We build handling cells for heavy castings, vehicle frames and test rigs, where loads of two tonnes still hang from a crane with two riggers beside them. We need a six-axis industrial arm to carry, turn and place these loads, and we will build it in our own works.

1. Payload 2,300 kg, with its centre up to 500 mm ahead of the tool face and 300 mm off the flange's axis.
2. The wrist centre must reach 3.3 m from the vertical turning axis, and 3.7 m above the floor.
3. The base turns 145° each way. The wrist rolls 160°, bends 100° and spins the tool 300°, each way.
4. At least 18°/s about the vertical axis and 12°/s on the lifting axes.
5. Repeatability of ±0.3 mm.
6. Our tools fit a 200 mm pilot bore, 24 M16 threads on a 464 mm circle, 24 more on 376 mm, and two 16 mm pins on the 464 mm circle.
7. A 70 mm conduit for tool lines must reach the wrist and survive every motion in item 3.
8. It stands on a flat concrete floor, with no pit. Its floor fixings stay within 2.8 m square, and it weighs at most 14.5 t without the control cabinet.
9. Three-phase 400 V, 8 kW mean. The cabinet stands apart. IP54, and IP67 at the wrist, which gets sprayed.
10. A power cut must not drop the load. An overrun of the base may cost us a cheap spare, never a main part.
11. We need 60 a year, at a works cost of €260,000 each without the cabinet.
12. We are a heavy machine shop with an iron foundry next door. There is no money for permanent moulds or dies, and the assembly crane lifts 5 t.

## Design

The load weighs 22.6 kN, and its centre can lie 660 + 500 = 1,160 mm from the wrist centre if I allow 660 mm for the wrist's last drive and flange. That lever, more than the weight, sizes everything behind it.

**Where the torque goes**

I number the axes J1 (vertical) to J6 (tool spin). The plain layout is a serial arm with the elbow drive at the elbow. With the shoulder 0.5 m ahead of J1 and a reach of 3.3 m, its shoulder drive would hold 22.6 × (2.8 + 1.16) = 89 kN·m from the load alone, and the iron adds about as much again. I use a parallelogram instead. Both drives sit on the shoulder axis: J2 swings the lower arm, and J3 swings a crank whose rear link pulls on the forearm's tail. The forearm then keeps its angle while J2 moves, so J2 carries the weight at the elbow but not the forearm's moment.

The lower arm is 1,700 long, and the forearm runs 1,495 ahead of the elbow and 350 above it. With about 3,000 kg of forearm and wrist, J2 holds (2,300 + 3,000) × 9.81 × 1.7 = 88 kN·m, and the arm and link add some 14. Two 53 N·m motors through 3.5:1 and 345:1 at 80% give 102 kN·m, so there is no margin left. A balancer with two nested springs pulls on a pin 220 from the shoulder. With the arm level it gives 44.5 kN at a lever of 211 mm, or 9.4 kN·m, which leaves about 93. A gas cylinder would be smaller, but it loses pressure between services.

J3 holds about 82 kN·m from load, wrist and forearm. A cast-iron weight of some 700 kg on the crank, 1.85 m behind the shoulder, returns 13. The drive could manage without it, but a cheap casting saves current all day.

The parallelogram has a price. The link's lever shrinks with the cosine of J2 + J3, so the controller keeps that sum between −53° and +65°. At 65° the link carries 82 / (1.25 × 0.42) = 156 kN, which is 17 MPa on its 9,000 mm² section.

J1 needs torque only to accelerate. One motor through 6:1 and 137:1 gives 35 kN·m. The turret runs on a crossed roller slewing ring of 840 × 1,120. At full reach the tipping moment is about 200 kN·m, or 2 × 200 / (24 × 0.53) = 31 kN on the worst of the ring's outer screws. Robot, plates and load together, on a 2.5 m plate, resist only 15.4 × 9.81 × 1.25 = 189 kN·m, so 24 anchors have to hold it down. Their pull in an emergency stop, and the slab it calls for, must be worked out before release.

**Three drives through one wrist**

Motors at the wrist would put connectors in the spray. I place all three behind the elbow, where they also help to balance the forearm, and run two tubes and a bar inside one another to the front. J4 ends in a hollow reducer. J5 and J6 go on through mitre gears; the first gear of each sits with its short shaft in a cartridge that is shimmed on the bench.

J4 and J5 see the load at √(1.16² + 0.3²) = 1.2 m, or 27 kN·m, plus about 3 from fork and flange. They give 53 × 3.5 × 231 × 0.8 = 34. J6 needs 22.6 × 0.3 = 6.8 and has 18.

The long shafts carry torque only and slide into keyed sockets. No press fit helps there, so those keys are 50 long. At J6's current limit of 55 N·m the flank sees 11 kN on 40 × 3 mm, or 92 MPa. The 36 mm bar spans 1,765 and would whirl at about 1,410 rpm; its motor's 3,000 rpm drives it at 857.

**Iron, steel and the price**

At 60 a year with no permanent moulds, the choice for the large links is welded plate or sand casting. Weldments would need many fitting hours for these double-curved boxes. I cast them in ductile iron, mostly in printed sand cores, which need no pattern and no draft. The main arm walls are 22 thick, fits get 4 mm of stock, and openings in loaded walls have large radii, such as R90 at the arm's balancer window. The rear link and the cartridge are moulded from loose patterns.

Pins, hubs and short shafts are turned from 42CrMo4; the three long shafts are sawn and ground. Gears are hobbed from 16MnCr5 and case hardened. Flat covers and stops are cut from S235 plate, and the conduit's frame is sawn from aluminium profile.

All eight motors are one bought type, which serves the price and the spares shelf. Bearings, seals, mitre gears and the six cycloidal reducers are bought too. The reducers are my largest purchasing risk: their ratings lie above catalogue units of their mass, so they must be made for us.

A plain spur stage ahead of each reducer takes little of the ±0.3 mm. At J2, 0.4 mm of tooth play on a 140 mm radius, divided by 345, moves the wrist under 0.02 mm, since J2 acts on the arm's 1.7 m. J1 is the worst, with 0.4 / 240 / 137 × 3,718 = 0.045 mm. The reducers' own lost motion comes on top and has to be agreed with their maker.

**A hose that must not wrap**

Clamped to the turning flange, a 70 mm conduit would wind round the wrist. I end it on a ring that stands on the J6 reducer's case, so tool spin never moves it. For roll and bend, a spring-returned carriage on the forearm pays out 650 mm. That makes 2,590 available; I estimate 2,545 for the worst pose within ±180° of roll. A full turn would need a slide longer than its rail, so the controller limits J4 while the conduit is fitted. The tool must take its lines over by a rotary union or a loop of its own.

The motor cables rise through a tube on the J1 axis, branch to the shoulder motors and climb inside the lower arm. They hang in free loops at shoulder and elbow.

**Building it under a 5 t crane**

The robot grows on its anchored plates, in lifts of about 3 t at most. Base, slewing ring, J1 reducer and turret go down in turn, with the screws that join them entered from above. The balancer is closed in a press and pinned in. Arm and crank go between the cheeks together, and the shoulder drives enter from each side. The forearm arrives with its gearbox, motors and wrist housing; fork, flange, weight and conduit follow. The grease baths have plugs, the pivots have grease inlets, and each axis has a pair of holes for a pin gauge at its zero.

**Check against the brief**

1. Payload: not shown yet. J2 is tightest, at about 93 of 102 kN·m, and rests on estimated masses. I have to redo that sum with the castings' real masses; if it fails, the balancer needs stronger springs. The reducers' ratings also await their maker's word.
2. Reach: met, 3,718 mm with J2 + J3 at its limit. Height: met, about 4.2 m.
3. Angles: met, at 165° for the base and 180°, 120° and 360° at the wrist. The roll figure depends on item 7.
4. Speed: met, 20 and 14°/s, at 2,740 and 2,820 rpm of the motors' 3,000.
5. Repeatability: to be tested.
6. Tool face: met, with a 200 mm bore, 24 M16 threads on 464 mm, 24 on 376 mm, and two 16 mm pin holes on 464 mm.
7. Conduit: missed at the base, to be tested at the wrist; 45 mm in hand is thin. In the model it starts on the turret, with no feed from the floor. Before release I have to work out a guided one: its path, the length it pays out over the base's turn, 165° each way, and its room beside the counterweight, which swings low there.
8. Floor: met, 2.5 m square. Mass: 13.1 t by estimate, to be weighed.
9. 400 V: met, by the motors' rating. Separate cabinet: met, its cables plug in at two inlets on the base. Mean draw and both sealing grades: to be tested.
10. Power cut: met. Each motor has a 90 N·m brake; J2's pair holds 2 × 90 × 3.5 × 345 = 217 kN·m, against a load of about 93. Overrun: a dog strikes a soft post of 44 × 60, which should yield near 140 kN and be changed; to be tested.
11. Cost: not costed. Printed cores, one motor type and a plain cast weight serve it; the special reducers work against it. Quotes for the bought parts and our own hours have to be added up against the €260,000.
12. Tooling: met, with printed cores and loose patterns only. Crane: met, at about 3 t of its 5 t.

Two smaller weaknesses remain. The conduit slide's rail, lug and holders have no pilots, so a fitter must align them. The balancer springs are sized for fatigue on paper and need a life test.

design.py (build123d, millimetres) builds the pieces and their assembly, and ends with product, the parts list, where each made piece names the folder of its shop programs. Its other words: bodies: what moves as one, the first standing still; joins: how the copies of a body hold; joints: a tree, each at 0 in the pose drawn; stops: copies that meet at the end of a range; loops: pins that close a linkage; couples: gears, screws, belts and cables; springs: their two ends; cables: drawn only; order: each copy with the way it comes from, and how far; show: about six seconds of the product at work; stands: false if it is held, hung or bolted down; mounted: what a wall, door or bench holds; yearly: how many are made in a year; spec: the ratings, loads, sizes and flows of such a product; drives: what moves each axis; tools: tool points with their payload; tolerances: datums, sizes and fits that matter, by piece. Part 1 of 5:

FILE: design.py
"""Six-axis parallel-link robot for 2,300 kg, on its floor plate, with an outside dress pack."""

import math
from functools import cache
from typing import NamedTuple

from build123d import *


# ---------------------------------------------------------------- axes and pose
SHOULDER = (500, 1300)  # J2 and J3, ahead of J1 and above the base's feet
ARM_LENGTH = 1700
CRANK_LENGTH = 1250  # also the forearm's tail: the short side of the parallelogram
FOREARM_RISE = 350  # J4 above the elbow
FOREARM_LENGTH = 1495  # elbow to wrist centre
FLANGE_OUT = 660  # wrist centre to the tool face
BASE_HEADING = 90  # the connector box looks along -y
POSE = {"J1": -108, "J2": 51.5, "J3": 4, "J4": 13, "J5": -63, "J6": 0}
RANGES = {"J1": (-165, 165), "J2": (-60, 100), "J3": (-130, 35), "J4": (-360, 360), "J5": (-120, 120), "J6": (-360, 360)}

STOCK = 4  # machining stock on castings
WALL = 22  # of the large castings
LEAD = 1  # lead-in chamfer of bores and spigots
EDGE_BREAK, CAST_BREAK = 0.5, STOCK + 1.5  # edges that a hand meets: a cut chamfer, and a cast one that outlasts the facing
PLAY = 0.05  # radial play inside bought units
TIGHT, HEAVY = 0.02, 0.06  # oversize of a shaft for a press fit: small seats, and those of 100 mm and more; a gear's bore is TIGHT under size as well
SEATED = 0.03  # a bearing in its bore, N7
SLIP = 0.05  # radial clearance of the large pilots
PITCH = {5: 0.8, 6: 1, 8: 1.25, 10: 1.5, 12: 1.75, 16: 2, 20: 2.5}  # ISO 261 coarse threads
CLEAR = {5: 5.5, 6: 6.6, 8: 9, 10: 11, 12: 13.5, 16: 17.5, 20: 22}  # ISO 273 medium clearance holes
SINK = {8: 15, 10: 18, 12: 20, 16: 26, 20: 33}  # DIN 974 counterbores
VENT = 9  # vents and drains, by which a casting is also held down for machining
LARGEST_REAMER = 25


# ---------------------------------------------------------------- features
WAYS = {"x": Vector(1, 0, 0), "y": Vector(0, 1, 0), "z": Vector(0, 0, 1)}


def way(name):
    """The unit vector for "+x", "-y" and so on."""
    return WAYS[name[-1]] * (-1 if name[0] == "-" else 1)


def spot(axis, h, u=0, v=0):
    """The point h along an axis. Across x, (u, v) is (y, z); across y, (x, z); across z, (x, y)."""
    return Vector(*{"x": (h, u, v), "y": (u, h, v), "z": (u, v, h)}[axis[-1]])


def polar(r, angle, at=(0, 0)):
    return at[0] + r * math.cos(math.radians(angle)), at[1] + r * math.sin(math.radians(angle))


def circle_of(count, r, first=None, at=(0, 0)):
    """A bolt circle; it straddles the u axis unless the first angle is given."""
    return [polar(r, (180 / count if first is None else first) + 360 * k / count, at) for k in range(count)]


def grid_of(us, vs):
    return [(u, v) for u in us for v in vs]


def around(at, points):
    return [(at[0] + u, at[1] + v, *corner) for u, v, *corner in points]


def outline(corners, place):
    """A sketch through corners (u, v, c): c > 0 rounds the corner, c < 0 chamfers it. place puts (u, v) in space."""
    points, stops = [place(*c[:2]) for c in corners], []
    for k, (p, corner) in enumerate(zip(points, corners)):
        c = corner[2] if len(corner) > 2 else 0
        back, on = (points[k - 1] - p).normalized(), (points[(k + 1) % len(points)] - p).normalized()
        half = math.radians(back.get_angle(on)) / 2
        leg = c / math.tan(half) if c > 0 else -c
        crown = p + (back + on).normalized() * (c / math.sin(half) - c) if c > 0 else None
        stops.append((p + back * leg, crown, p + on * leg))
    edges = []
    for k, (start, crown, end) in enumerate(stops):
        if crown is not None:
            edges.append(Edge.make_three_point_arc(start, crown, end))
        elif (end - start).length > 1e-6:
            edges.append(Edge.make_line(start, end))
        if ((following := stops[(k + 1) % len(stops)][0]) - end).length > 1e-6:
            edges.append(Edge.make_line(end, following))
    return Face(Wire(edges))


def oblong(u0, u1, v0, v1, r=0):
    return [(u0, v0, r), (u1, v0, r), (u1, v1, r), (u0, v1, r)]


def prism(corners, axis, a, b, edge=0, draft=0):
    """An outline extruded from a to b, with rounded edges, or with draft toward b."""
    with BuildPart() as feature:
        sketch = outline(corners, lambda u, v: spot(axis, a, u, v))
        along = way(axis) * math.copysign(1, b - a)
        extrude(sketch if sketch.normal_at().dot(along) > 0 else -sketch, abs(b - a), taper=draft)
        if edge:
            fillet([e for e in feature.edges() if abs((e @ 0 - e @ 1).dot(along)) < 1e-6], edge)
    return feature.part


def lathe(profile, axis="z", at=(0, 0)):
    """A profile of (radius, height, corner) revolved about an axis."""
    sketch = outline(profile, lambda r, h: spot(axis, h, at[0] + r, at[1]))
    return Solid.revolve(sketch, 360, Axis(spot(axis, 0, *at), way(axis)))


def drum(d, axis, a, b, at=(0, 0), edge=0):
    return lathe([(0, a), (d / 2, a, edge), (d / 2, b, edge), (0, b)], axis, at)


def pad(corners, axis, a, b, edge=0, draft=0, mode=Mode.ADD):
    add(prism(corners, axis, a, b, edge, draft), mode=mode)


def boss(d, axis, a, b, at=(0, 0), edge=0, mode=Mode.ADD):
    add([drum(d, axis, a, b, p, edge) for p in (at if isinstance(at, list) else [at])], mode=mode)


def spin(profile, axis="z", at=(0, 0), mode=Mode.ADD):
    add([lathe(profile, axis, p) for p in (at if isinstance(at, list) else [at])], mode=mode)


def blends(row, axis, wall=0):
    """The control points of the four corners of a section, each blended over its own length."""
    h, u0, u1, v0, v1, *radii = row
    corners = [spot(axis, h, u, v) for u, v in ((u0, v0), (u1, v0), (u1, v1), (u0, v1))]
    legs = [[(corners[n % 4] - p).normalized() * max(r - 1.2 * wall, 10) for n in (k - 1, k + 1)] for k, (p, r) in enumerate(zip(corners, radii))]
    if wall:  # a core's corners have two flats
        return [[p + back, p + 0.29 * (back + on), p + on] for p, (back, on) in zip(corners, legs)]
    return [[p + back, p + 0.45 * back, p + 0.45 * on, p + on] for p, (back, on) in zip(corners, legs)]


def round_section(corners):
    """The control points of a section's corners and sides, in turn."""
    return [curve for a, b in zip(corners, corners[1:] + corners[:1]) for curve in (a, [a[-1], b[0]])]


def lofted(rows, axis, wall=0, strip=0):
    """A smooth body through rows (h, u0, u1, v0, v1, four corner radii), or the room inside its wall. A core box follows it in ruled strips of the given width."""
    rates = [[(q - p) / (b[0] - a[0]) for p, q in zip(a, b)] for a, b in zip(rows, rows[1:])]
    slopes = [rates[0], *([2 * p * q / (p + q) if p * q > 0 else 0 for p, q in zip(a, b)] for a, b in zip(rates, rates[1:])), rates[-1]]
    spans = [[a, [v + (b[0] - a[0]) / 3 * s for v, s in zip(a, p)], [v - (b[0] - a[0]) / 3 * s for v, s in zip(b, q)], b] for a, b, p, q in zip(rows, rows[1:], slopes, slopes[1:])]
    wire = lambda row: Wire([Edge.make_bezier(*curve) if len(curve) > 2 else Edge.make_line(*curve) for curve in round_section(blends(row, axis))])
    if not wall and not strip:
        patches = [Face.make_bezier_surface(list(net)) for span in spans for net in zip(*(round_section(blends(row, axis)) for row in span))]
        return Solid(Shell([*patches, Face(wire(rows[0])), Face(wire(rows[-1]))])).fix()
    wires = []
    for span in spans:
        steps = math.ceil((span[-1][0] - span[0][0]) / (strip or 140))
        for t in (k / steps for k in range(span is not spans[0], steps + 1)):
            row = [(1 - t) ** 3 * a + 3 * t * (1 - t) ** 2 * b + 3 * t * t * (1 - t) * c + t ** 3 * d for a, b, c, d in zip(*span)]
            rate = [(1 - t) ** 2 * (b - a) + 2 * t * (1 - t) * (c - b) + t * t * (d - c) for a, b, c, d in zip(*span)]
            row[1:5] = [row[n] + wall * math.hypot(1, rate[n] / rate[0]) * (1 if n % 2 else -1) for n in range(1, 5)]
            wires.append(Wire.make_polygon([p for corner in blends(row, axis, wall) for p in corner]) if wall else wire(row))
    return Solid.make_loft(wires, ruled=True)


class Seat(NamedTuple):
    """A milled round face or bore: its floor lies at h, and its wall rises toward "up"."""

    up: str
    h: float
    d: float
    rise: float = STOCK
    at: list = [(0, 0)]
    hole: float = 0  # the cast opening in its floor
    spigot: float = 0  # a pilot left standing in its middle
    cored: bool = True  # cast with stock; otherwise cut from the solid
    lead: bool = False  # chamfered mouth
    clip: tuple = ()  # the groove of a circlip in its wall: diameter, height over the floor, width


def bore(up, h, d, length, at=[(0, 0)], clip=()):
    """A bore that starts at the face h; where it ends short of the far side, the stock stays as a shoulder."""
    return Seat(up, h - length * (1 if up[0] == "+" else -1), d, length, at, d - 2 * STOCK, lead=True, clip=clip)


def rim(up, h, d, length):
    """The outside of a round blank, from the face h right through."""
    return bore(up, h, d + 4 * STOCK, length + 0.5)._replace(spigot=d, lead=False)


def seat_cuts(seat, stock=0):
    """What a seat takes away, or with stock, what its core leaves open."""
    sign, r, core = (1 if seat.up[0] == "+" else -1), seat.d / 2 - stock, seat.spigot / 2 + stock * bool(seat.spigot)
    floor, top = stock * (seat.hole < seat.d - 2 * STOCK), seat.rise + STOCK + 1
    wall = [(r, seat.rise - LEAD), (r + LEAD, seat.rise), (r + LEAD, top)] if seat.lead and not stock else [(r, top)]
    if seat.clip and not stock:
        d, low, wide = seat.clip
        wall = [(r, low), (d / 2, low), (d / 2, low + wide), (r, low + wide), *wall]
    return [lathe([(u, seat.h + sign * v) for u, v in [(core, floor), (r, floor), *wall, (core, top)]], seat.up[-1], p) for p in seat.at]


def core_out(seats):
    add([cut for seat in seats if seat.cored and seat.rise > STOCK for cut in seat_cuts(seat, STOCK)], mode=Mode.SUBTRACT)


def machine(seats):
    if seats:
        add([cut for seat in seats for cut in seat_cuts(seat)], mode=Mode.SUBTRACT)


class Holes(NamedTuple):
    """Drilled holes that enter the face h, which looks toward "up"."""

    up: str
    h: float
    at: list
    d: float
    depth: float
    pitch: float = 0  # tapped; d and depth are then the thread's
    fine: bool = False  # reamed, or if large, cored, bored in a jig and honed
    sink: float = 0  # counterbore or spot face: its diameter, and its depth
    sunk: float = 0
    tilt: tuple = (0, 0, 0)  # the face is turned by these angles about the origin
    broken: bool = False  # the mouth is countersunk by the edge break

    def drill(self):
        reamed = self.fine and self.d <= LARGEST_REAMER
        return round(self.d - self.pitch - 0.4 * reamed, 1) if self.pitch or reamed else self.d

    def places(self, lift=0):
        return [Rot(*self.tilt) * Plane(spot(self.up, self.h, *p), z_dir=way(self.up)).offset(lift - self.sunk).location for p in self.at]


def tapped(up, h, at, m, depth, pitch=0, **more):
    return Holes(up, h, at, m, depth, pitch or PITCH[m], **more)


def passing(up, h, at, m, depth, sunk=False):
    return Holes(up, h, at, CLEAR[m], depth + 1, sink=SINK[m] * sunk if sunk else 0, sunk=(m + 1) * sunk)


def spot_faced(up, h, at, m, depth, sunk=2):
    """Clearance holes whose screws bear on a cut face, wide enough for a washer."""
    return Holes(up, h, at, CLEAR[m], depth + 1, sink=2 * m, sunk=sunk)


DOWELS = {20: 40, 12: 30}  # diameter and length: those that take a blow or a weight, and those that clock a flange
PIN_PLAY, PIN_POSITION = {20: 0.12, 12: 0.06}, 0.07  # a locating pin's head under its hole; the zone in which each of a pair of such holes lies
DIAMOND_LAND, DIAMOND_FLANK = 2.5, 30  # what is left of a diamond pin's round, and the angle of its flanks


def dowelled(up, h, at, d, depth=0):
    """Reamed holes; a blind one takes half of the dowel."""
    return Holes(up, h, at, d, depth or DOWELS[d] / 2 + 3, fine=True)


def witness(up, h, at, depth=12):
    """A reamed hole for mastering: at an axis's zero, a pin gauge enters it and its mate on the next link."""
    return Holes(up, h, [at], 8, depth, fine=True)


def drill(patterns):
    tools = []
    for holes in patterns:
        r, core, full = holes.d / 2, holes.drill() / 2, holes.depth - 0.5 * holes.fine
        end = holes.depth + 3 * holes.pitch
        plain = [(0, 1), (r + EDGE_BREAK + 1, 1), (r, -EDGE_BREAK)] if holes.broken else [(0, 1), (r, 1)]
        mouth = [(0, 1), (holes.sink / 2, 1), (holes.sink / 2, -holes.sunk), (r, -holes.sunk)] if holes.sink else plain
        thread = [(r, -full), (core, -full)] if core < r else []
        tool = lathe([*mouth, *thread, (core, -end), (0, -end - 0.6 * core)])
        tools += [tool.moved(place) for place in holes.places(holes.sunk)]
    if tools:
        add(tools, mode=Mode.SUBTRACT)


def core_holes(patterns):
    for holes in patterns:
        if holes.fine and holes.d > LARGEST_REAMER:
            inward = -1 if holes.up[0] == "+" else 1
            boss(holes.d - 2 * STOCK, holes.up[1], holes.h - inward, holes.h + inward * holes.depth, holes.at, mode=Mode.SUBTRACT)


SQUEEZE, GROOVE_WIDTH = 0.2, 1.3  # of an O-ring's cord


class Groove(NamedTuple):
    """An O-ring's groove in the face h: r is the radius of its middle line, and an oval one has a straight run."""

    up: str
    h: float
    r: float
    cord: float
    at: tuple = (0, 0)
    run: float = 0

    def line(self, out=0):
        (u, v), r = self.at, self.r + out
        return oblong(u - r, u + self.run + r, v - r, v + r, r)


def groove_for(ring, up, h, at=(0, 0)):
    """The ring lies against the groove's outer wall."""
    inner, cord = ring
    return Groove(up, h, inner / 2 + cord - GROOVE_WIDTH * cord / 2, cord, at)


def cut_groove(groove):
    sign, half = (1 if groove.up[0] == "+" else -1), GROOVE_WIDTH * groove.cord / 2
    span = groove.up[1], groove.h + sign, groove.h - sign * (1 - SQUEEZE) * groove.cord
    add(prism(groove.line(half), *span) - prism(groove.line(-half), *span), mode=Mode.SUBTRACT)


def finished(casting, seats, holes, grooves=()):
    with BuildPart() as piece:
        add(casting)
        machine(seats)
        for groove in grooves:
            cut_groove(groove)
        drill(holes)
    return piece.part


class Turned(NamedTuple):
    """A turned piece along z: its diameters outside and inside as (d, from, to), and its chamfers."""

    outside: list
    inside: list = []
    edge: float = LEAD


def flank(steps, edge, inward=False):
    """The corners (radius, z) of a row of diameters, with a chamfer on each edge that stands out."""
    out, sign = [], -1 if inward else 1
    for k, (d, a, b) in enumerate(steps):
        falls = [sign * (d - steps[n][0]) / 2 if 0 <= n < len(steps) else 2 * edge for n in (k - 1, k + 1)]
        first, last = (edge if fall > 1.5 * edge else 0 for fall in falls)
        out += [(d / 2 - sign * first, a), (d / 2, a + first)][not first:] + [(d / 2, b - last), (d / 2 - sign * last, b)][:1 + bool(last)]
    return out


def turn(shape):
    inside = flank(shape.inside, shape.edge, True) if shape.inside else [(0, shape.outside[0][1]), (0, shape.outside[-1][2])]
    spin(flank(shape.outside, shape.edge) + inside[::-1])


# ---------------------------------------------------------------- gears and keys
MODULE = 4
PRESSURE_ANGLE = 20
BACKLASH, ROOT_FILLET = 0.2, 1.9
PINION_TEETH, GEAR_TEETH, SLEW_TEETH = 20, 70, 120
GEAR_CENTRES = MODULE * (PINION_TEETH + GEAR_TEETH) / 2
SLEW_CENTRES = MODULE * (PINION_TEETH + SLEW_TEETH) / 2
GEAR_WIDTH, PINION_WIDTH = 40, 44
PINION_SEAT = 45  # the motor shaft's shoulder, from its flange
GEAR_SEAT = PINION_SEAT + (PINION_WIDTH - GEAR_WIDTH) / 2
GEAR_STEP = 50  # from one wrist gear to the next
GEAR_HOLES = Holes("+z", GEAR_WIDTH, circle_of(6, 92), 25, GEAR_WIDTH + 1)
KEY = (10, 8, 25)  # DIN 6885 A for a shaft of 35; the larger shafts and the thin tubes take the same section
SOCKET_KEY = 50  # the length of the keys in the drive shafts' sliding sockets, where no press fit shares the torque
KEYWAY_SHAFT, KEYWAY_HUB = 5, 3.3


class Bevel(NamedTuple):
    """A mitre gear; heights count from its apex."""

    module: float
    teeth: int
    face: float
    bore: float
    hub: float
    toe: float
    back: float


LARGE_BEVEL = Bevel(6, 30, 30, 90, 116, 76, 118)
SMALL_BEVEL = Bevel(5, 20, 22, 35, 54, 37, 70)
MESH_SHIM = 2  # behind each bevel, ground to set its mounting distance
LARGE_SEAT, SMALL_SEAT = LARGE_BEVEL.back + MESH_SHIM, SMALL_BEVEL.back + MESH_SHIM
LARGE_KEY, SMALL_KEY = ((gear.toe + gear.back) / 2 for gear in (LARGE_BEVEL, SMALL_BEVEL))
SHAFT_NUTS = {35: (1.5, 52, 8), 60: (2, 80, 11)}  # DIN 981: pitch, outside, width
CIRCLIPS = {90: (3, 86.5, 7), 110: (4, 114, 8), 160: (4, 165, 10)}  # DIN 471 on a shaft, DIN 472 in a bore: thickness, groove, radial width
CLIP_PLAY = 0.15  # of a circlip in its groove
SMALL_END, LARGE_END = SMALL_BEVEL.toe - SHAFT_NUTS[35][2] - 2, LARGE_BEVEL.toe - 8  # where the shafts end, under a nut and a circlip
LARGE_GROOVE = (CIRCLIPS[90][1], LARGE_BEVEL.toe - CIRCLIPS[90][0] - CLIP_PLAY, LARGE_BEVEL.toe)


def half_tooth(teeth, module, r, backlash=BACKLASH):
    """Half the angle that an involute tooth fills at radius r."""
    involute = lambda angle: math.tan(angle) - angle
    base = module * teeth / 2 * math.cos(math.radians(PRESSURE_ANGLE))
    return (math.pi / 2 - backlash / module) / teeth + involute(math.radians(PRESSURE_ANGLE)) - involute(math.acos(min(base / r, 1)))


def toothed(teeth):
    """The sketch of a spur gear, with a tooth on +x."""
    tip, root = MODULE * (teeth / 2 + 1), MODULE * (teeth / 2 - 1.25)
    foot = max(root, MODULE * teeth / 2 * math.cos(math.radians(PRESSURE_ANGLE)))
    radii = [foot + (tip - foot) * share for share in (0, 0.12, 0.35, 0.65, 1)]
    point = lambda r, angle: Vector(r * math.cos(angle), r * math.sin(angle))
    edges, step, gap = [], 2 * math.pi / teeth, half_tooth(teeth, MODULE, foot)
    for k in range(teeth):
        rising, falling = ([point(r, k * step + side * half_tooth(teeth, MODULE, r)) for r in radii] for side in (-1, 1))
        blend = ROOT_FILLET * (foot > root)
        floor = [point(root, k * step + angle) for angle in (gap + blend / root, step / 2, step - gap - blend / root)]
        edges += [Edge.make_spline(rising), Edge.make_three_point_arc(rising[-1], point(tip, k * step), falling[-1]), Edge.make_spline(falling[::-1]), Edge.make_three_point_arc(*floor)]
        if blend:
            for angle, end in ((k * step + gap, floor[0]), ((k + 1) * step - gap, floor[-1])):
                edges += [Edge.make_line(point(foot, angle), point(root + blend, angle)), Edge.make_tangent_arc(point(root + blend, angle), -point(1, angle), end)]
    return Face(Wire(edges))


def hub_keyway(d, a, b, over=1):
    pad(oblong(0, d / 2 + KEYWAY_HUB, -KEY[0] / 2, KEY[0] / 2), "z", a - over, b + over, mode=Mode.SUBTRACT)


def key_shape(d, z, length=KEY[2]):
    """A key on the +x side of a shaft along z."""
    floor = d / 2 - KEYWAY_SHAFT
    return prism(oblong(-KEY[0] / 2, KEY[0] / 2, z - length / 2, z + length / 2, KEY[0] / 2), "x", floor, floor + KEY[1])


# ---------------------------------------------------------------- motors: flange face on z = 0, shaft along +z
MOTOR_SQUARE, MOTOR_FLANGE, MOTOR_BODY, MOTOR_CAP = 174, 18, 275, 65
MOTOR_PILOT, MOTOR_SHAFT, MOTOR_ROTOR = 114, 35, 96
MOTOR_BOLTS = circle_of(4, 100)
MOTOR_HOLES = passing("-z", -MOTOR_FLANGE, MOTOR_BOLTS, 12, MOTOR_FLANGE)
MOTOR_END = tapped("+z", PINION_SEAT + PINION_WIDTH - 1, [(0, 0)], 10, 26)
MOTOR_BRAKE = (140, -260, -205)  # diameter, from, to
MOTOR_O_RING = (122, 3)
MOTOR_TORQUE, EFFICIENCY = 53, 0.8
MOTOR_LIMIT = {"J1": 110, "J2": 110, "J3": 110, "J4": 90, "J5": 90, "J6": 55}  # N m: each drive's current is limited to what its reducer, keys and bolts bear
MOTOR_TAP, TAP_BOSS = 20, (30, 9)  # the motors' screws end in blind bosses, so that no grease passes them


class Connector(NamedTuple):
    """A round connector on a motor's side: its thread, its place, and the size of its plug."""

    d: float
    pitch: float
    z: float
    nut: float
    length: float


POWER, SIGNAL = Connector(40, 1.5, -235, 50, 80), Connector(23, 1, -MOTOR_BODY - 16, 30, 55)  # M40 for power and brake, M23 for the encoder
SOCKET_LENGTH, PLUG_GRIP = 18, 12
PLUG_MOUTH = PLUG_GRIP - MOTOR_SQUARE / 2 - SOCKET_LENGTH


def octagon(across):
    return [(u, v, 8) for u, v in circle_of(8, across / 2 / math.cos(math.pi / 8))]


def add_socket(socket):
    face, r = -MOTOR_SQUARE / 2, socket.d / 2
    boss(socket.d, "y", face + 5, face - SOCKET_LENGTH, (0, socket.z))
    boss(socket.d - 6, "y", face - 6, face - SOCKET_LENGTH, (0, socket.z), mode=Mode.SUBTRACT)
    pad(oblong(-1.5, 1.5, socket.z + r - 5.5, socket.z + r - 1.5), "y", face - 6, face - SOCKET_LENGTH)  # the key that clocks the plug


def rotor_profile(gap):
    """Shaft, magnet core and brake hub, from the encoder end to the flange."""
    steps = [(12, -MOTOR_BODY - 30), (25, -MOTOR_BODY), (50, MOTOR_BRAKE[1] + 10), (30, MOTOR_BRAKE[2] - 10), (MOTOR_ROTOR, -185), (45, -40)]
    corners = []
    for (d, z), (before, _) in zip(steps, [(0, 0), *steps]):
        shift = -gap if d > before else gap
        corners += [(before / 2 + gap * bool(before), z + shift), (d / 2 + gap, z + shift)]
    return corners


def motor_room():
    spin([*rotor_profile(PLAY), (22.5 + PLAY, 10), (0, 10)], mode=Mode.SUBTRACT)


@cache
def make_motor_stator():
    half = MOTOR_SQUARE / 2
    with BuildPart() as stator:
        pad(oblong(-half, half, -half, half, 12), "z", -MOTOR_FLANGE, 0)
        pad(octagon(MOTOR_SQUARE - 0.4), "z", -MOTOR_BODY, -MOTOR_FLANGE)
        spin([(0, 0), (MOTOR_PILOT / 2 - 0.02, 0), (MOTOR_PILOT / 2 - 0.02, 5, -LEAD), (0, 5)])
        boss(MOTOR_BRAKE[0], "z", *MOTOR_BRAKE[1:], mode=Mode.SUBTRACT)
        motor_room()
        cut_groove(groove_for(MOTOR_O_RING, "+z", 0))
        add_socket(POWER)
        drill([MOTOR_HOLES])
    return stator.part


@cache
def make_motor_rotor():
    with BuildPart() as rotor:
        spin([*rotor_profile(0), (22.5, PINION_SEAT), (MOTOR_SHAFT / 2, PINION_SEAT), (MOTOR_SHAFT / 2, MOTOR_END.h, -LEAD), (0, MOTOR_END.h)])
        add(key_shape(MOTOR_SHAFT, PINION_SEAT + PINION_WIDTH / 2, 36))
        drill([MOTOR_END])
    return rotor.part


@cache
def make_motor_brake():
    with BuildPart() as brake:
        boss(MOTOR_BRAKE[0], "z", *MOTOR_BRAKE[1:])
        motor_room()
    return brake.part


@cache
def make_encoder():
    with BuildPart() as encoder:
        pad(octagon(MOTOR_SQUARE - 0.4), "z", -MOTOR_BODY - 32, -MOTOR_BODY)
        spin([(0, -MOTOR_BODY - 20), (66, -MOTOR_BODY - 20), (54, -MOTOR_BODY - MOTOR_CAP, 10), (0, -MOTOR_BODY - MOTOR_CAP)])
        motor_room()
        add_socket(SIGNAL)
    return encoder.part


@cache
def make_plug(socket):
    r, nut = socket.d / 2, socket.nut / 2
    with BuildPart() as plug:
        spin([(r, 0), (nut, 0, -1), (nut, 24, -1), (nut - 3, 24), (nut - 3, 0.8 * socket.length), (0.6 * nut, socket.length), (0, socket.length), (0, PLUG_GRIP), (r, PLUG_GRIP)])
    return plug.part


# ---------------------------------------------------------------- cycloidal reducers, along z
class Reducer(NamedTuple):
    """Profiles and holes of the case, the carrier and the input shaft. The teeth and pins are not drawn."""

    case: list
    carrier: list
    shaft: list
    case_holes: list
    carrier_holes: list
    shaft_holes: list = []
    key: tuple = ()  # in the input shaft as it is sold
    keyway: tuple = ()  # for a key that goes in after a shim
    case_rings: list = []  # O-rings, as (size, the way their face looks, its height)
    carrier_rings: list = []


def race(r, a, b, gap=0, slack=0):
    """A running face from a to b, with the collar where the cycloid discs or their eccentrics run."""
    low, high, top = a + (b - a) / 3 - gap - slack, b - (b - a) / 3 + gap + slack, 1.05 * r + 3 + gap
    return [(r + gap, a), (r + gap, low), (top, low), (top, high), (r + gap, high), (r + gap, b)]


def housed(r, a, b, slack=0):
    return race(r, a, b, PLAY, slack)[::-1]


def anvil_port(up, h, wall):
    """Through this hole in a carrier an anvil backs the input shaft while its gear is pressed on; it is then plugged."""
    return tapped(up, h, [(0, 0)], 42, wall + 1, 2)


O_RINGS = {d: (d, 5) for d in (200, 360, 440, 490, 510, 560, 596, 680)} | {d: (d, 3) for d in (140, 205)}  # bore and cord

# J1: the carrier stands on the base, the case turns with the turret. The slewing ring alone guides the turret: this reducer has no main bearings,
# its case floats along the axis, and on each casting its pilot and that of the ring are cut in one holding
DECK, TABLE, J1_FLOAT = 200, 340, 0.5  # the reducer's two faces
GEAR_ROOM = 670
SLEW_GEAR_Z = 350
J1_CASE_R = 366
J1_CARRIER_BOLTS, J1_CASE_BOLTS, SLEW_GEAR_BOLTS = circle_of(18, 190), circle_of(24, J1_CASE_R), circle_of(8, 78)
J1_DRAIN = (0, 135)
J1_REDUCER = Reducer(
    case=[(300, 215), (300, 300), (390, 300), (390, TABLE), (GEAR_ROOM / 2 - SLIP, TABLE), (GEAR_ROOM / 2 - SLIP, 346, -LEAD), (327, 346), (327, 326), *housed(250, 215, 326, J1_FLOAT)],
    carrier=[(250, DECK, -LEAD), *race(250, 215, 326)[1:], *housed(68, 215, 326), (68 + PLAY, DECK)],
    shaft=[(55, 215), *race(68, 215, 326), (68, 328), (90, 328), (90, SLEW_GEAR_Z), (62, SLEW_GEAR_Z), (62, SLEW_GEAR_Z + 8, -LEAD), (55, SLEW_GEAR_Z + 8)],
    case_holes=[tapped("+z", TABLE, J1_CASE_BOLTS, 16, 30)],
    carrier_holes=[passing("+z", 326, J1_CARRIER_BOLTS, 20, 326 - DECK, sunk=True), Holes("+z", 326, [J1_DRAIN], 10, 327 - DECK)],
    shaft_holes=[tapped("+z", SLEW_GEAR_Z, SLEW_GEAR_BOLTS, 8, 22)],
    case_rings=[(680, "+z", TABLE)], carrier_rings=[(200, "-z", DECK), (440, "-z", DECK)])

# J2 and J3: z counts outward from the robot's middle
HUB_FACE, HUB_SEAT, HUB_PILOT = 435, 427, 600
CHEEK_SEAT, CHEEK_BORE, RING_FACE, COVER_FACE, COVER_PILOT = 650, 740, 690, 735, 580
SHOULDER_GEAR_SEAT = COVER_FACE - GEAR_SEAT - GEAR_WIDTH
SHOULDER_CASE_BOLTS, SHOULDER_HUB_BOLTS, COVER_BOLTS = circle_of(32, 408), circle_of(30, 255), circle_of(12, 328)
HUB_DOWEL, HUB_RACE, HUB_BACK = 255, HUB_PILOT / 2 - SLIP, 460
SHOULDER_REDUCER = Reducer(
    case=[(340, 445), (365, 470), (365, 585), (CHEEK_BORE / 2 - SLIP, 590), (CHEEK_BORE / 2 - SLIP, CHEEK_SEAT), (445, CHEEK_SEAT), (445, RING_FACE, 4), (COVER_PILOT / 2, RING_FACE, -LEAD), (COVER_PILOT / 2, 630), (HUB_RACE + PLAY, 630), *housed(HUB_RACE, 445, 620)[1:]],
    carrier=[(0, HUB_SEAT), (HUB_RACE, HUB_SEAT, -LEAD), *race(HUB_RACE, 445, 620)[1:], *housed(36, HUB_BACK, 620), (0, HUB_BACK)],
    shaft=[(0, HUB_BACK + 2), (36, HUB_BACK + 2), *race(36, HUB_BACK, 620)[1:-1], (36, SHOULDER_GEAR_SEAT), (30 + TIGHT / 2, SHOULDER_GEAR_SEAT), (30 + TIGHT / 2, SHOULDER_GEAR_SEAT + GEAR_WIDTH - 1, -LEAD), (0, SHOULDER_GEAR_SEAT + GEAR_WIDTH - 1)],
    case_holes=[passing("+z", RING_FACE, SHOULDER_CASE_BOLTS, 20, 40, sunk=True), tapped("+z", RING_FACE, COVER_BOLTS, 12, 24), tapped("+z", RING_FACE, circle_of(4, 408, 0), 12, 30)],
    carrier_holes=[Holes("+z", 620, SHOULDER_HUB_BOLTS, CLEAR[20], 194, sink=SINK[20], sunk=25), dowelled("-z", HUB_SEAT, [(HUB_DOWEL, 0)], 12), anvil_port("-z", HUB_SEAT, HUB_BACK - HUB_SEAT)],
    shaft_holes=[tapped("+z", SHOULDER_GEAR_SEAT + GEAR_WIDTH - 1, [(0, 0)], 12, 28)],
    key=(60, SHOULDER_GEAR_SEAT + GEAR_WIDTH / 2, 36), case_rings=[(596, "+z", RING_FACE)], carrier_rings=[(440, "-z", HUB_SEAT), (560, "-z", HUB_SEAT)])

# J4: z counts from the elbow; the shafts of J5 and J6 pass through its hollow input
BELL_FACE, BELL_D, BELL_BORE, ROLL_FACE, ROLL_PILOT = 940, 690, 520, 1017, 300
J4_CASE_BOLTS, ROLL_BOLTS, ROLL_DOWEL = circle_of(16, 324), circle_of(36, 278), [(278, 0)]
J4_COUPLING = (810, 880)
J4_REDUCER = Reducer(
    case=[(250, 810), (250, 895), (BELL_BORE / 2 - SLIP, 900), (BELL_BORE / 2 - SLIP, BELL_FACE), (BELL_D / 2, BELL_FACE), (BELL_D / 2, 983, 6), *housed(210, 810, 983)],
    carrier=[*race(210, 810, 983), (210, 985), (304, 985), (304, ROLL_FACE), (ROLL_PILOT / 2 - SLIP, ROLL_FACE), (ROLL_PILOT / 2 - SLIP, ROLL_FACE + 8, -LEAD), (60 + PLAY, ROLL_FACE + 8), *housed(60, 810, 983)[1:]],
    shaft=[(45 + TIGHT, J4_COUPLING[0], -LEAD), *race(60, 810, 983), (35, 983), (35, J4_COUPLING[1] + 2), (45 + TIGHT, J4_COUPLING[1] + 2)],
    case_holes=[passing("+z", 983, J4_CASE_BOLTS, 16, 43, sunk=True)],
    carrier_holes=[tapped("+z", ROLL_FACE, ROLL_BOLTS, 16, 32), dowelled("+z", ROLL_FACE, ROLL_DOWEL, 12)],
    case_rings=[(560, "-z", BELL_FACE)], carrier_rings=[(440, "+z", ROLL_FACE)])

# J5: z counts from the wrist centre; the carrier is fast to the wrist housing, the case to the fork
PITCH_SEAT, PITCH_PILOT, FORK_RING, FORK_BORE, BAND_FACE, DOME_PILOT = 240, 400, 300, 480, 370, 464
J5_CASE_BOLTS, J5_HUB_BOLTS, J5_DOWEL = circle_of(48, 276), circle_of(24, 160), [(130, 0)]
PITCH_RACE = PITCH_PILOT / 2 - SLIP
J5_REDUCER = Reducer(
    case=[(FORK_BORE / 2 - SLIP, 257, -LEAD), (FORK_BORE / 2 - SLIP, FORK_RING), (300, FORK_RING), (300, BAND_FACE), (DOME_PILOT / 2 - SLIP, BAND_FACE), (DOME_PILOT / 2 - SLIP, 378, -LEAD), (225, 378), (225, 420), *housed(PITCH_RACE, 257, 420)],
    carrier=[(PITCH_RACE, PITCH_SEAT, -LEAD), *race(PITCH_RACE, 257, 420)[1:], (0, 420), (0, 400), (36 + PLAY, 400), *housed(36, PITCH_SEAT, 395)[1:]],
    shaft=[(0, LARGE_END), (45 + TIGHT / 2, LARGE_END, -LEAD), (45 + TIGHT / 2, LARGE_GROOVE[1]), *((LARGE_GROOVE[0] / 2, z) for z in LARGE_GROOVE[1:]), (45 + TIGHT / 2, LARGE_BEVEL.toe),
           (45 + TIGHT / 2, LARGE_SEAT), (55, LARGE_SEAT), (55, LARGE_SEAT + 10), (36, LARGE_SEAT + 20), *race(36, PITCH_SEAT, 395)[1:], (0, 395)],
    case_holes=[passing("+z", BAND_FACE, J5_CASE_BOLTS, 12, 70)],
    carrier_holes=[Holes("+z", 420, J5_HUB_BOLTS, CLEAR[20], 181, sink=SINK[20], sunk=30), dowelled("-z", PITCH_SEAT, J5_DOWEL, 12), anvil_port("+z", 420, 20)],
    keyway=(90, LARGE_KEY), case_rings=[(490, "+z", BAND_FACE)], carrier_rings=[(360, "-z", PITCH_SEAT)])

# J6: z counts from the wrist centre
CROSS_CENTRES = MODULE * GEAR_TEETH  # from the J5 axis to the second cross shaft
NOSE_FACE, NOSE_BORE, TOOL_SEAT, TOOL_PILOT = 445, 350, 610, 240
J6_BACK, J6_SHOULDER, J6_FRONT, J6_RIM = NOSE_FACE - 38, 535, 588, 213
J6_CASE_BOLTS, J6_OUT_BOLTS, J6_DOWEL = circle_of(16, 198), circle_of(12, 140), [(140, 0)]
J6_SQUARE, RING_BOLT_R = J6_SHOULDER - 12, 240  # the corners of the case's square flange carry the conduit's ring
J6_REDUCER = Reducer(
    case=[(NOSE_BORE / 2 - SLIP, J6_BACK, -LEAD), (NOSE_BORE / 2 - SLIP, NOSE_FACE), (J6_RIM, NOSE_FACE), (J6_RIM, J6_SHOULDER, -1), (186, J6_SHOULDER), (186, J6_FRONT, -3), *housed(158, J6_BACK, J6_FRONT)],
    carrier=[*race(158, J6_BACK, J6_FRONT)[:-1], (158, TOOL_SEAT), (TOOL_PILOT / 2 - SLIP, TOOL_SEAT), (TOOL_PILOT / 2 - SLIP, TOOL_SEAT + 6, -LEAD), (0, TOOL_SEAT + 6),
             (0, 565), (24 + PLAY, 565), *housed(24, J6_BACK, 560)[1:]],
    shaft=[(0, CROSS_CENTRES + SMALL_END), (17.5, CROSS_CENTRES + SMALL_END, -LEAD), (17.5, CROSS_CENTRES + SMALL_BEVEL.toe + 1), (17.5 + TIGHT / 2, CROSS_CENTRES + SMALL_BEVEL.toe + 2),
           (17.5 + TIGHT / 2, CROSS_CENTRES + SMALL_SEAT), (24, CROSS_CENTRES + SMALL_SEAT), *race(24, J6_BACK, 560)[1:], (0, 560)],
    case_holes=[passing("+z", J6_SHOULDER, J6_CASE_BOLTS, 12, J6_SHOULDER - NOSE_FACE, sunk=True), tapped("+z", J6_SQUARE, circle_of(4, RING_BOLT_R), 8, 16)],
    carrier_holes=[tapped("+z", TOOL_SEAT, J6_OUT_BOLTS, 16, 32), dowelled("+z", TOOL_SEAT, J6_DOWEL, 12), anvil_port("+z", TOOL_SEAT + 6, TOOL_SEAT + 6 - 565)],
    keyway=(35, CROSS_CENTRES + SMALL_KEY), case_rings=[(360, "-z", NOSE_FACE)])
REDUCER_RATIO = {"J1": 137, "J2": 345, "J3": 345, "J4": 231, "J5": 231, "J6": 121}
REDUCER_RATING = {"J1": (35, 150), "J2": (105, 425), "J4": (35, 120), "J5": (35, 120), "J6": (18, 60)}  # kN m, rated and momentary: what their maker is asked for


def make_reducer_case(unit):
    with BuildPart() as case:
        spin(unit.case)
        if unit is J6_REDUCER:
            pad(oblong(-J6_RIM - 0.5, J6_RIM + 0.5, -J6_RIM - 0.5, J6_RIM + 0.5, -70), "z", NOSE_FACE, J6_SQUARE)
            boss(NOSE_BORE, "z", NOSE_FACE, J6_SHOULDER, mode=Mode.SUBTRACT)
            spin(unit.case)
        for size, *face in unit.case_rings:
            cut_groove(groove_for(O_RINGS[size], *face))
        drill(unit.case_holes)
    return case.part


def make_reducer_carrier(unit):
    with BuildPart() as carrier:
        spin(unit.carrier)
        for size, *face in unit.carrier_rings:
            cut_groove(groove_for(O_RINGS[size], *face))
        drill(unit.carrier_holes)
    return carrier.part


def make_reducer_input(unit):
    with BuildPart() as shaft:
        spin(unit.shaft)
        if unit.key:
            add(key_shape(*unit.key))
        if unit.keyway:
            add(key_shape(*unit.keyway), mode=Mode.SUBTRACT)
        if unit is J4_REDUCER:
            hub_keyway(90, *J4_COUPLING)
        drill(unit.shaft_holes)
    return shaft.part


# ---------------------------------------------------------------- bearings and seals, on z = 0
class Bearing(NamedTuple):
    bore: float
    outside: float
    width: float
    taper: bool = False
    proud: float = 0  # how far the inner ring stands out on each side


BALL_35, BALL_60, BALL_90 = Bearing(35, 72, 17), Bearing(60, 110, 22), Bearing(90, 140, 24)
TAPER_35, TAPER_40, TAPER_120, TAPER_150 = Bearing(35, 62, 18, True), Bearing(40, 62, 15, True), Bearing(120, 180, 38, True), Bearing(150, 225, 48, True)
CONE_SET_BACK, CUP_SHARE = 1, 0.75  # a cone's small end behind its cup's back face; the cup's share of the width
PAIR_60, PAIR_90 = Bearing(60, 110, 52, proud=12), Bearing(90, 160, 90, proud=13)
TRUNNION_BUSH, ROD_BUSH = Bearing(60.06, 65 + HEAVY, 40), Bearing(70.06, 75 + HEAVY, 70)  # as pressed into bores of 65 and 75
SEAL_50, WIPER, SEAL_100, SEAL_150 = Bearing(50, 62, 7), Bearing(70, 80, 7), Bearing(100, 120, 12), Bearing(150, 180, 12)
SHIMS = {35: Bearing(35, 45, MESH_SHIM), 90: Bearing(90, 110, MESH_SHIM), 120: Bearing(120, 150, 1), 150: Bearing(150, 180, 1)}  # DIN 988; chosen at assembly, to set a mesh or to preload a taper roller


def rollers(bearing, gap):
    """The line where the rolling elements meet the outer ring."""
    deep, w = (bearing.outside - bearing.bore) / 2, bearing.width
    lip = bearing.outside / 2 - 0.28 * deep + gap
    if bearing.taper:
        return [(lip - 0.08 * deep, 0.1 * w), (lip + 0.14 * deep, CUP_SHARE * w)]
    return [(lip, 0.25 * w - gap), (lip + 0.12 * deep, 0.36 * w - gap), (lip + 0.12 * deep, 0.64 * w + gap), (lip, 0.75 * w + gap)]


@cache
def make_outer_ring(bearing):
    track, top = rollers(bearing, PLAY), bearing.width * (CUP_SHARE if bearing.taper else 1)
    with BuildPart() as ring:
        spin([(track[0][0], 0), (bearing.outside / 2, 0, -LEAD), (bearing.outside / 2, top, -LEAD), *([] if bearing.taper else [(track[0][0], top)]), *track[::-1]])
    return ring.part


@cache
def make_inner_ring(bearing):
    track, rib = rollers(bearing, 0), bearing.bore / 2 + 0.14 * (bearing.outside - bearing.bore)
    low, high = CONE_SET_BACK if bearing.taper else -bearing.proud, bearing.width + bearing.proud
    with BuildPart() as ring:
        spin([(bearing.bore / 2, low, -LEAD), (rib, low), (rib, track[0][1]), *track, (rib, track[-1][1] + 0.08 * bearing.width), (rib, high), (bearing.bore / 2, high, -LEAD)])
    return ring.part


@cache
def make_bush(bearing):
    with BuildPart() as bush:
        spin([(bearing.bore / 2, 0), (bearing.outside / 2, 0, -0.5), (bearing.outside / 2, bearing.width, -0.5), (bearing.bore / 2, bearing.width)])
        if bearing is TRUNNION_BUSH:
            boss(bearing.bore + 2, "z", bearing.width / 2 - 3, bearing.width / 2 + 3, mode=Mode.SUBTRACT)  # its grease groove
    return bush.part


@cache
def make_circlip(size):
    """As it sits, sprung into its groove."""
    t, groove, wide = CIRCLIPS[size]
    with BuildPart() as clip:
        spin(oblong(*sorted((groove / 2, groove / 2 + math.copysign(wide, size - groove))), 0, t))
        pad(oblong(0, size, -wide, wide), "z", -1, t + 1, mode=Mode.SUBTRACT)
    return clip.part


def clip_groove(pair):
    """Behind the outer ring of a bearing that sits on a shoulder."""
    t, groove, _ = CIRCLIPS[pair.outside]
    return groove, pair.width, t + CLIP_PLAY


@cache
def make_shaft_nut(size):
    _, outside, wide = SHAFT_NUTS[size]
    with BuildPart() as nut:
        spin([(size / 2, 0), (outside / 2 - 3.5, 0), (outside / 2, 2), (outside / 2, wide), (size / 2, wide)])
        with PolarLocations(0, 4):
            add(prism(oblong(outside / 2 - 2, outside, -2.5, 2.5), "z", -1, wide + 1), mode=Mode.SUBTRACT)
    return nut.part


@cache
def make_shim(shim):
    with BuildPart() as ring:
        spin(oblong(shim.bore / 2 + 0.1, shim.outside / 2, 0, shim.width))
    return ring.part


@cache
def make_lip_seal(seal):
    lip, rim, w = seal.bore / 2 - 0.3, seal.outside / 2 + 0.1, seal.width
    with BuildPart() as ring:
        spin([(lip + 2, 0), (rim, 0, -0.5), (rim, w, -0.5), (rim - 2, w), (rim - 2, 2), (lip + 4, 2), (lip + 3, w - 2), (lip, w - 3), (lip, w - 4)])
    return ring.part


@cache
def make_o_ring(ring):
    inner, cord = ring
    with BuildPart() as seal:
        Torus((inner + cord) / 2, cord / 2)
    return seal.part


SLEW_SEAT, SLEW_OUTSIDE, SLEW_TRACK, SLEW_BORE = 240, 1120, 978, 840
SLEW_OUTER_TOP, SLEW_INNER_FOOT, SLEW_INNER_R = 325, 252, 452
SLEW_OUTER_BOLTS, SLEW_INNER_BOLTS = circle_of(24, 530), circle_of(36, SLEW_INNER_R)
SLEW_OUTER_HOLES = passing("+z", SLEW_OUTER_TOP, SLEW_OUTER_BOLTS, 20, SLEW_OUTER_TOP - SLEW_SEAT, sunk=True)
SLEW_INNER_HOLES = tapped("+z", TABLE, SLEW_INNER_BOLTS, 20, 40)


def crossed_track(r, mid, roller, gap=0):
    return [(r + gap, mid - roller - gap), (r + roller + gap, mid), (r + gap, mid + roller + gap)]


def make_slewing_outer_ring():
    r = SLEW_TRACK / 2
    with BuildPart() as ring:
        spin([(r + PLAY, SLEW_SEAT), (SLEW_OUTSIDE / 2, SLEW_SEAT, -2), (SLEW_OUTSIDE / 2, SLEW_OUTER_TOP, -2), (r + PLAY, SLEW_OUTER_TOP), *crossed_track(r, 290, 18, PLAY)[::-1]])
        drill([SLEW_OUTER_HOLES])
    return ring.part


def make_slewing_inner_ring():
    r = SLEW_TRACK / 2
    with BuildPart() as ring:
        spin([(SLEW_BORE / 2, SLEW_INNER_FOOT), (r, SLEW_INNER_FOOT), *crossed_track(r, 290, 18), (r, TABLE, -2), (SLEW_BORE / 2, TABLE)])
        drill([SLEW_INNER_HOLES])
    return ring.part


ELBOW_RING = Bearing(200, 460, 60)
ELBOW_TRACK = 166

ELBOW_OUTER_HOLES = passing("+z", ELBOW_RING.width, circle_of(12, 207), 16, ELBOW_RING.width, sunk=True)
ELBOW_INNER_HOLES = passing("+z", ELBOW_RING.width, circle_of(12, 124), 16, ELBOW_RING.width, sunk=True)


def make_elbow_outer_ring():
    w = ELBOW_RING.width
    with BuildPart() as ring:
        spin([(ELBOW_TRACK + PLAY, 0), (ELBOW_RING.outside / 2, 0, -2), (ELBOW_RING.outside / 2, w, -2), (ELBOW_TRACK + PLAY, w), *crossed_track(ELBOW_TRACK, w / 2, 15, PLAY)[::-1]])
        drill([ELBOW_OUTER_HOLES])
    return ring.part


def make_elbow_inner_ring():
    w = ELBOW_RING.width
    with BuildPart() as ring:
        spin([(ELBOW_RING.bore / 2, 0, -2), (ELBOW_TRACK, 0), *crossed_track(ELBOW_TRACK, w / 2, 15), (ELBOW_TRACK, w), (ELBOW_RING.bore / 2, w, -2)])
        drill([ELBOW_INNER_HOLES])
    return ring.part


@cache
def make_bevel_gear(gear):
    """A stock mitre gear, with a tooth and the keyway on +x."""
    cone, virtual, r = gear.module * gear.teeth / math.sqrt(2), gear.teeth * math.sqrt(2), (gear.bore - TIGHT) / 2
    heights = [gear.module * share for share in (-1.4, -0.45, 0.3, 1)]  # above the pitch cone, at the heel

    def on_cone(height, distance):
        return (cone + height) * distance / cone / math.sqrt(2), (cone - height) * distance / cone / math.sqrt(2)

    def section(distance):
        sides = []
        for side in (-1, 1):
            half = [side * half_tooth(virtual, gear.module, cone + height, 0.4) * (cone + height) * distance / cone for height in heights]
            sides.append([Vector(on_cone(height, distance)[0], y, on_cone(height, distance)[1]) for height, y in zip(heights, half)])
        return Wire([Edge.make_spline(sides[0]), Edge.make_line(sides[0][-1], sides[1][-1]), Edge.make_spline(sides[1][::-1]), Edge.make_line(sides[1][0], sides[0][0])])

    toe, heel = on_cone(-1.25 * gear.module, cone - gear.face - 1), on_cone(-1.25 * gear.module, cone + 1)
    tooth = Solid.make_loft([section(cone - gear.face), section(cone)], ruled=True)
    with BuildPart() as bevel:
        spin([(r, gear.toe, -0.5), (toe[0] - 2, gear.toe), toe, heel, (heel[0] - 5, heel[1] + 5), (gear.hub / 2, heel[1] + 5), (gear.hub / 2, gear.back), (r, gear.back, -0.5)])
        with PolarLocations(0, gear.teeth):
            add(tooth)
        hub_keyway(gear.bore, gear.toe, gear.back)
    return bevel.part


# ---------------------------------------------------------------- fasteners and small bought parts
HEADS = {3: (5.5, 2.5), 5: (8.5, 4), 6: (10, 5), 8: (13, 6), 10: (16, 8), 12: (18, 10), 16: (24, 14), 20: (30, 17)}  # ISO 4762: head, key


@cache
def make_screw(m, length):
    head, key = HEADS[m]
    with BuildPart() as screw:
        spin([(0, -length), (m / 2, -length, -min(0.6, 0.12 * m)), (m / 2, 0), (head / 2, 0), (head / 2, m, -0.1 * m), (0, m)])
        with BuildSketch(Plane.XY.offset(m)):
            RegularPolygon(key / 2, 6, major_radius=False)
        extrude(amount=-0.55 * m, mode=Mode.SUBTRACT)
    return screw.part


PLUG_LENGTH, PLUG_HEAD = 16, 3


def make_screw_plug():
    with BuildPart() as plug:
        boss(42, "z", -PLUG_LENGTH, PLUG_HEAD, edge=-LEAD)
        with BuildSketch(Plane.XY.offset(PLUG_HEAD)):
            RegularPolygon(11, 6, major_radius=False)
        extrude(amount=-11, mode=Mode.SUBTRACT)
    return plug.part


@cache
def make_lock_nut():
    with BuildPart() as nut:
        with BuildSketch():
            RegularPolygon(6.5, 6, major_radius=False)
        extrude(amount=6.8)
        spin([(0, 6.8), (6.1, 6.8), (5.2, 9.2), (0, 9.2)])
        boss(8, "z", -1, 10, mode=Mode.SUBTRACT)
    return nut.part


WASHER = Bearing(21, 37, 3)


def make_washer():
    with BuildPart() as washer:
        spin(oblong(WASHER.bore / 2, WASHER.outside / 2, 0, WASHER.width))
    return washer.part


@cache
def make_dowel(d):
    with BuildPart() as dowel:
        boss(d + TIGHT, "z", -DOWELS[d] / 2, DOWELS[d] / 2, edge=-LEAD)
    return dowel.part


@cache
def make_locating_pin(d, diamond=False):
    """Its shank lies below z = 0. A diamond head bears along y only, and leaves its distance from the pilot free."""
    half, head, shank = DOWELS[d] / 2, (d - PIN_PLAY[d]) / 2, (d + TIGHT) / 2
    with BuildPart() as pin:
        spin([(0, 0), (head, 0), (head, half, -LEAD), (0, half)])
        if diamond:
            flanks = [(DIAMOND_LAND / 2, -head), (DIAMOND_LAND / 2 + head * math.tan(math.radians(DIAMOND_FLANK)), 0), (DIAMOND_LAND / 2, head)]
            pad(flanks + [(-u, -v) for u, v in flanks], "z", 0, half, mode=Mode.INTERSECT)
        spin([(0, -half), (shank, -half, -LEAD), (shank, 0), (0, 0)])
    return pin.part


UNION_THREAD, UNION_HEXAGON, UNION_BARB = 8, 8, 18


@cache
def make_union(capped):
    """A hose union M10 on the face z = 0. A capped one takes its hose behind the wall that it is screwed into."""
    with BuildPart() as union:
        with BuildSketch():
            RegularPolygon(7, 6, major_radius=False)
        extrude(amount=UNION_HEXAGON)
        boss(10, "z", -UNION_THREAD, 0)
        boss(12 if capped else 7, "z", UNION_HEXAGON, UNION_HEXAGON + (8 if capped else UNION_BARB))
        boss(7, "z", -UNION_THREAD - UNION_BARB * capped, 0)
        boss(5, "z", -UNION_THREAD - UNION_BARB, UNION_HEXAGON + UNION_BARB * (not capped), mode=Mode.SUBTRACT)
    return union.part


CLIP_BAND, CLIP_WIDTH, CLIP_TAB = 2.5, 15, 12
TRUNKS, TRUNK_Y = (20, 12), (-76, -16)  # the wrist's harness: power and brakes, encoders


def clip_taps(h, z):
    """For the two clips that hold the harness upright, on a face that looks forward."""
    return tapped("+x", h, [(y - d / 2 - CLIP_TAB, z) for y, d in zip(TRUNK_Y, TRUNKS)], 6, 14)


@cache
def make_cable_clip(d):
    """Its screw is on the origin, and the cable lies along y."""
    loop = (d / 2 + CLIP_TAB, d / 2 + CLIP_BAND)
    with BuildPart() as clip:
        pad(oblong(-7, loop[0], -CLIP_WIDTH / 2, CLIP_WIDTH / 2), "z", 0, CLIP_BAND)
        boss(d + 2 * CLIP_BAND - 0.4, "y", -CLIP_WIDTH / 2, CLIP_WIDTH / 2, loop)
        boss(d + 0.2, "y", -CLIP_WIDTH, CLIP_WIDTH, loop, mode=Mode.SUBTRACT)
        boss(CLEAR[6], "z", -1, CLIP_BAND + 1, mode=Mode.SUBTRACT)
    return clip.part


LUG_PALM, LUG_BARREL, LUG_END = 2.5, 9, 34


def make_earth_lug():
    with BuildPart() as lug:
        pad(oblong(-9, 16, -8, 8, 4), "z", 0, LUG_PALM)
        boss(LUG_BARREL, "x", 12, LUG_END, (0, LUG_BARREL / 2 + 0.5))
        boss(8.4, "z", -1, LUG_PALM + 1, mode=Mode.SUBTRACT)
    return lug.part


@cache
def make_key(length=KEY[2]):
    with BuildPart() as key:
        add(key_shape(2 * KEYWAY_SHAFT, 0, length))
    return key.part


@cache
def make_nipple():
    with BuildPart() as nipple:
        spin([(1.25, -5.5), (5, -5.5, -0.6), (5, 0), (3, 0), (3, 3), (2.5, 4.5), (2.5, 6), (3.25, 7), (3.25, 8), (1.6, 10.5), (0, 10.5), (0, 3), (1.25, 3)])
        with BuildSketch():
            RegularPolygon(5.5, 6, major_radius=False)
            Circle(1.25, mode=Mode.SUBTRACT)
        extrude(amount=3)
    return nipple.part


BUFFER_D, BUFFER_HEIGHT, BUFFER_STUD, BUFFER_PITCH = 50, 25, 18, 56
STRIKE = BUFFER_HEIGHT + 3  # from a buffer's seat to the face that strikes it, at the end of the range


@cache
def make_buffer():
    with BuildPart() as buffer:
        spin([(0, -BUFFER_STUD), (5, -BUFFER_STUD, -0.6), (5, 0), (BUFFER_D / 2, 0), (BUFFER_D / 2, BUFFER_HEIGHT, 4), (0, BUFFER_HEIGHT)])
    return buffer.part


def buffer_row(middle=0, count=3):
    return [middle + BUFFER_PITCH * (k - (count - 1) / 2) for k in range(count)]


def at_end(axis, end):
    """The turret's frame as the lower arm (J2) or the crank (J3) sees it at one end of its range: their striking faces are drawn in it."""
    return (Pos(SHOULDER[0], 0, SHOULDER[1]) * Rot(0, RANGES[axis][end] * (1 if axis == "J2" else -1), 0)).inverse()


def grease(up, h, at, depth=12, **more):
    return tapped(up, h, at, 10, depth, 1, **more)


def grease_way(holes, depth, d=5):
    return holes._replace(d=d, depth=depth, pitch=0)


# ---------------------------------------------------------------- plates and turned pieces
class Plate(NamedTuple):
    """A piece cut from sheet or plate, on z = 0: its outline (or diameter), its windows and what is drilled after."""

    t: float
    edge: object
    rounds: list = []  # cut holes, as (diameter, centres)
    windows: list = []
    holes: list = []
    seats: list = []
    grooves: list = []
    broken: tuple = ()  # the faces whose outline is chamfered; small plates are tumbled instead


@cache
def plate_blank(name):
    plate = PLATES[name]
    with BuildPart() as blank:
        if isinstance(plate.edge, list):
            pad(plate.edge, "z", 0, plate.t)
        else:
            boss(plate.edge, "z", 0, plate.t)
        for d, centres in plate.rounds:
            boss(d, "z", -1, plate.t + 1, centres, mode=Mode.SUBTRACT)
        for window in plate.windows:
            pad(window, "z", -1, plate.t + 1, mode=Mode.SUBTRACT)
    return blank.part


@cache
def sharp_plate(name):
    return finished(plate_blank(name), PLATES[name].seats, PLATES[name].holes, PLATES[name].grooves)


def plate_outline(shape, up):
    """The outer edge of the face that looks toward "up"."""
    level = shape.faces().filter_by(Axis.Z).group_by(Axis.Z)[-1 if up == "+z" else 0]
    return max((face.outer_wire() for face in level), key=lambda wire: wire.length)


def cut_plate(name):
    with BuildPart() as piece:
        add(sharp_plate(name))
        for up in PLATES[name].broken:
            chamfer(plate_outline(piece.part, up).edges(), EDGE_BREAK)
    return piece.part


def turned(shape, holes=(), keys=(), reliefs=(), keyway=()):
    """Reliefs are grooves outside, as (d, from, to); keyway is one inside."""
    with BuildPart() as piece:
        turn(shape)
        for d, a, b in reliefs:
            spin(oblong(d / 2, d, a, b), mode=Mode.SUBTRACT)
        if keyway:
            hub_keyway(*keyway, over=0)
        for seat in keys:
            add(key_shape(*seat), mode=Mode.SUBTRACT)
        drill(holes)
    return piece.part


PLATES = {}


# ---------------------------------------------------------------- floor plate and base
FLOOR, FLOOR_T, SOLE, SOLE_T, PLATE_CORNER = 2500, 30, 1660, 30, 3
ANCHOR_ROW = [(FLOOR / 2 - 110) * k / 3 for k in range(-3, 4)]
ANCHORS = [(x, y) for x, y in grid_of(ANCHOR_ROW, ANCHOR_ROW) if max(abs(x), abs(y)) == ANCHOR_ROW[-1]]
ANCHOR_HOLES = passing("+z", FLOOR_T, ANCHORS, 20, FLOOR_T)
FEET, FOOT_D, FOOT_TOP = circle_of(4, 722), 250, 60
BASE_BOLTS = [polar(748, 45 + 90 * k + step) for k in range(4) for step in (-7.5, -2.5, 2.5, 7.5)]
SOLE_HOLES = tapped("+z", SOLE_T, BASE_BOLTS, 20, SOLE_T + 5)
BASE_DOWELS = circle_of(2, 800, 45)  # reamed through foot and sole plate together
PLATES["floor plate"] = Plate(FLOOR_T, oblong(-FLOOR / 2, FLOOR / 2, -FLOOR / 2, FLOOR / 2, -PLATE_CORNER), holes=[ANCHOR_HOLES], broken=("+z",))
PLATES["sole plate"] = Plate(SOLE_T, oblong(-SOLE / 2, SOLE / 2, -SOLE / 2, SOLE / 2, -PLATE_CORNER), holes=[SOLE_HOLES, dowelled("+z", SOLE_T, BASE_DOWELS, 20)], broken=("+z",))


def make_floor_plate():
    return cut_plate("floor plate")


def make_sole_plate():
    return cut_plate("sole plate")


@cache
def make_anchor():
    """The stud with its washer and nut; its end in the concrete is left out."""
    with BuildPart() as anchor:
        spin([(0, -FLOOR_T), (10, -FLOOR_T), (10, 0), (18.5, 0), (18.5, 3), (10, 3), (10, 60, -1.5), (0, 60)])
        with BuildSketch(Plane.XY.offset(3)):
            RegularPolygon(15, 6, major_radius=False)
        extrude(amount=18)
    return anchor.part


BASE_RIM, DECK_UNDER, RING_UNDER = 328, 145, 184
BASE_SHELL = [(46, DECK_UNDER), (255, DECK_UNDER), (275, 182), (470, 182), (480, RING_UNDER), (578, RING_UNDER, -5), (640, 6), (720, 6), (720, FOOT_TOP, 10), (682, FOOT_TOP, 12),
              (600, 285, 60), (598, BASE_RIM, 6), (568, BASE_RIM), (568, 260), (492, 260), (492, 210, -10), (46, 210)]
BOX_FACE, BOX_HALF, BOX_TOP = -800, 190, 245
HATCH_FACE, HATCH_HALF, HATCH_Z = 722, 150, (45, 225)
TUBE_D, TUBE_BORE = 100, 84
PANEL_SCREWS = grid_of((-BOX_HALF + 13, BOX_HALF - 13), (30, 125, 220))
HATCH_SCREWS = grid_of((-HATCH_HALF + 15, HATCH_HALF - 15), (HATCH_Z[0] + 20, HATCH_Z[1] - 20))
STOP_X, STOP_SEAT, STOP_HALF, STOP_T = -730, BOX_TOP + 3, 150, 60
STOP_SCREWS, STOP_DOWELS = [(STOP_X, y) for y in (-130, -55, 55, 130)], [(STOP_X, y) for y in (-92, 92)]
STOP_PINS = dowelled("+z", STOP_SEAT, STOP_DOWELS, 20)
J1_WITNESS = (-645, 173)
HATCH_DRAIN = tapped("+z", 6, [(0, 100)], 10, 9)
BASE_GREASE = [grease(side + "y", h, [(0, SLEW_SEAT + 11)]) for side, h in (("+", 632), ("-", -632))]  # they open on the slewing ring's grease groove
EARTH_TAP = tapped("-x", -750, [(-138, 52)], 8, 16)  # on bare metal, behind the panel
DECK_DRAIN = tapped("-z", DECK_UNDER, [J1_DRAIN], 10, 12)  # the J1 grease leaves at its lowest point, by a hose to a hatch
BASE_SEATS = [Seat("+z", SLEW_SEAT, SLEW_OUTSIDE + 2 * SLIP, 20, hole=984, lead=True), Seat("+z", DECK, 500 + 2 * SLIP, 10, hole=92, lead=True), bore("+z", DECK, TUBE_D, DECK - DECK_UNDER + 2),
              Seat("+z", STOP_SEAT, 130, at=[(STOP_X, y) for y in (-105, -35, 35, 105)]), Seat("-z", 0, FOOT_D + 8, at=FEET)]
FOOT_HOLES = spot_faced("+z", FOOT_TOP, BASE_BOLTS, 20, FOOT_TOP)
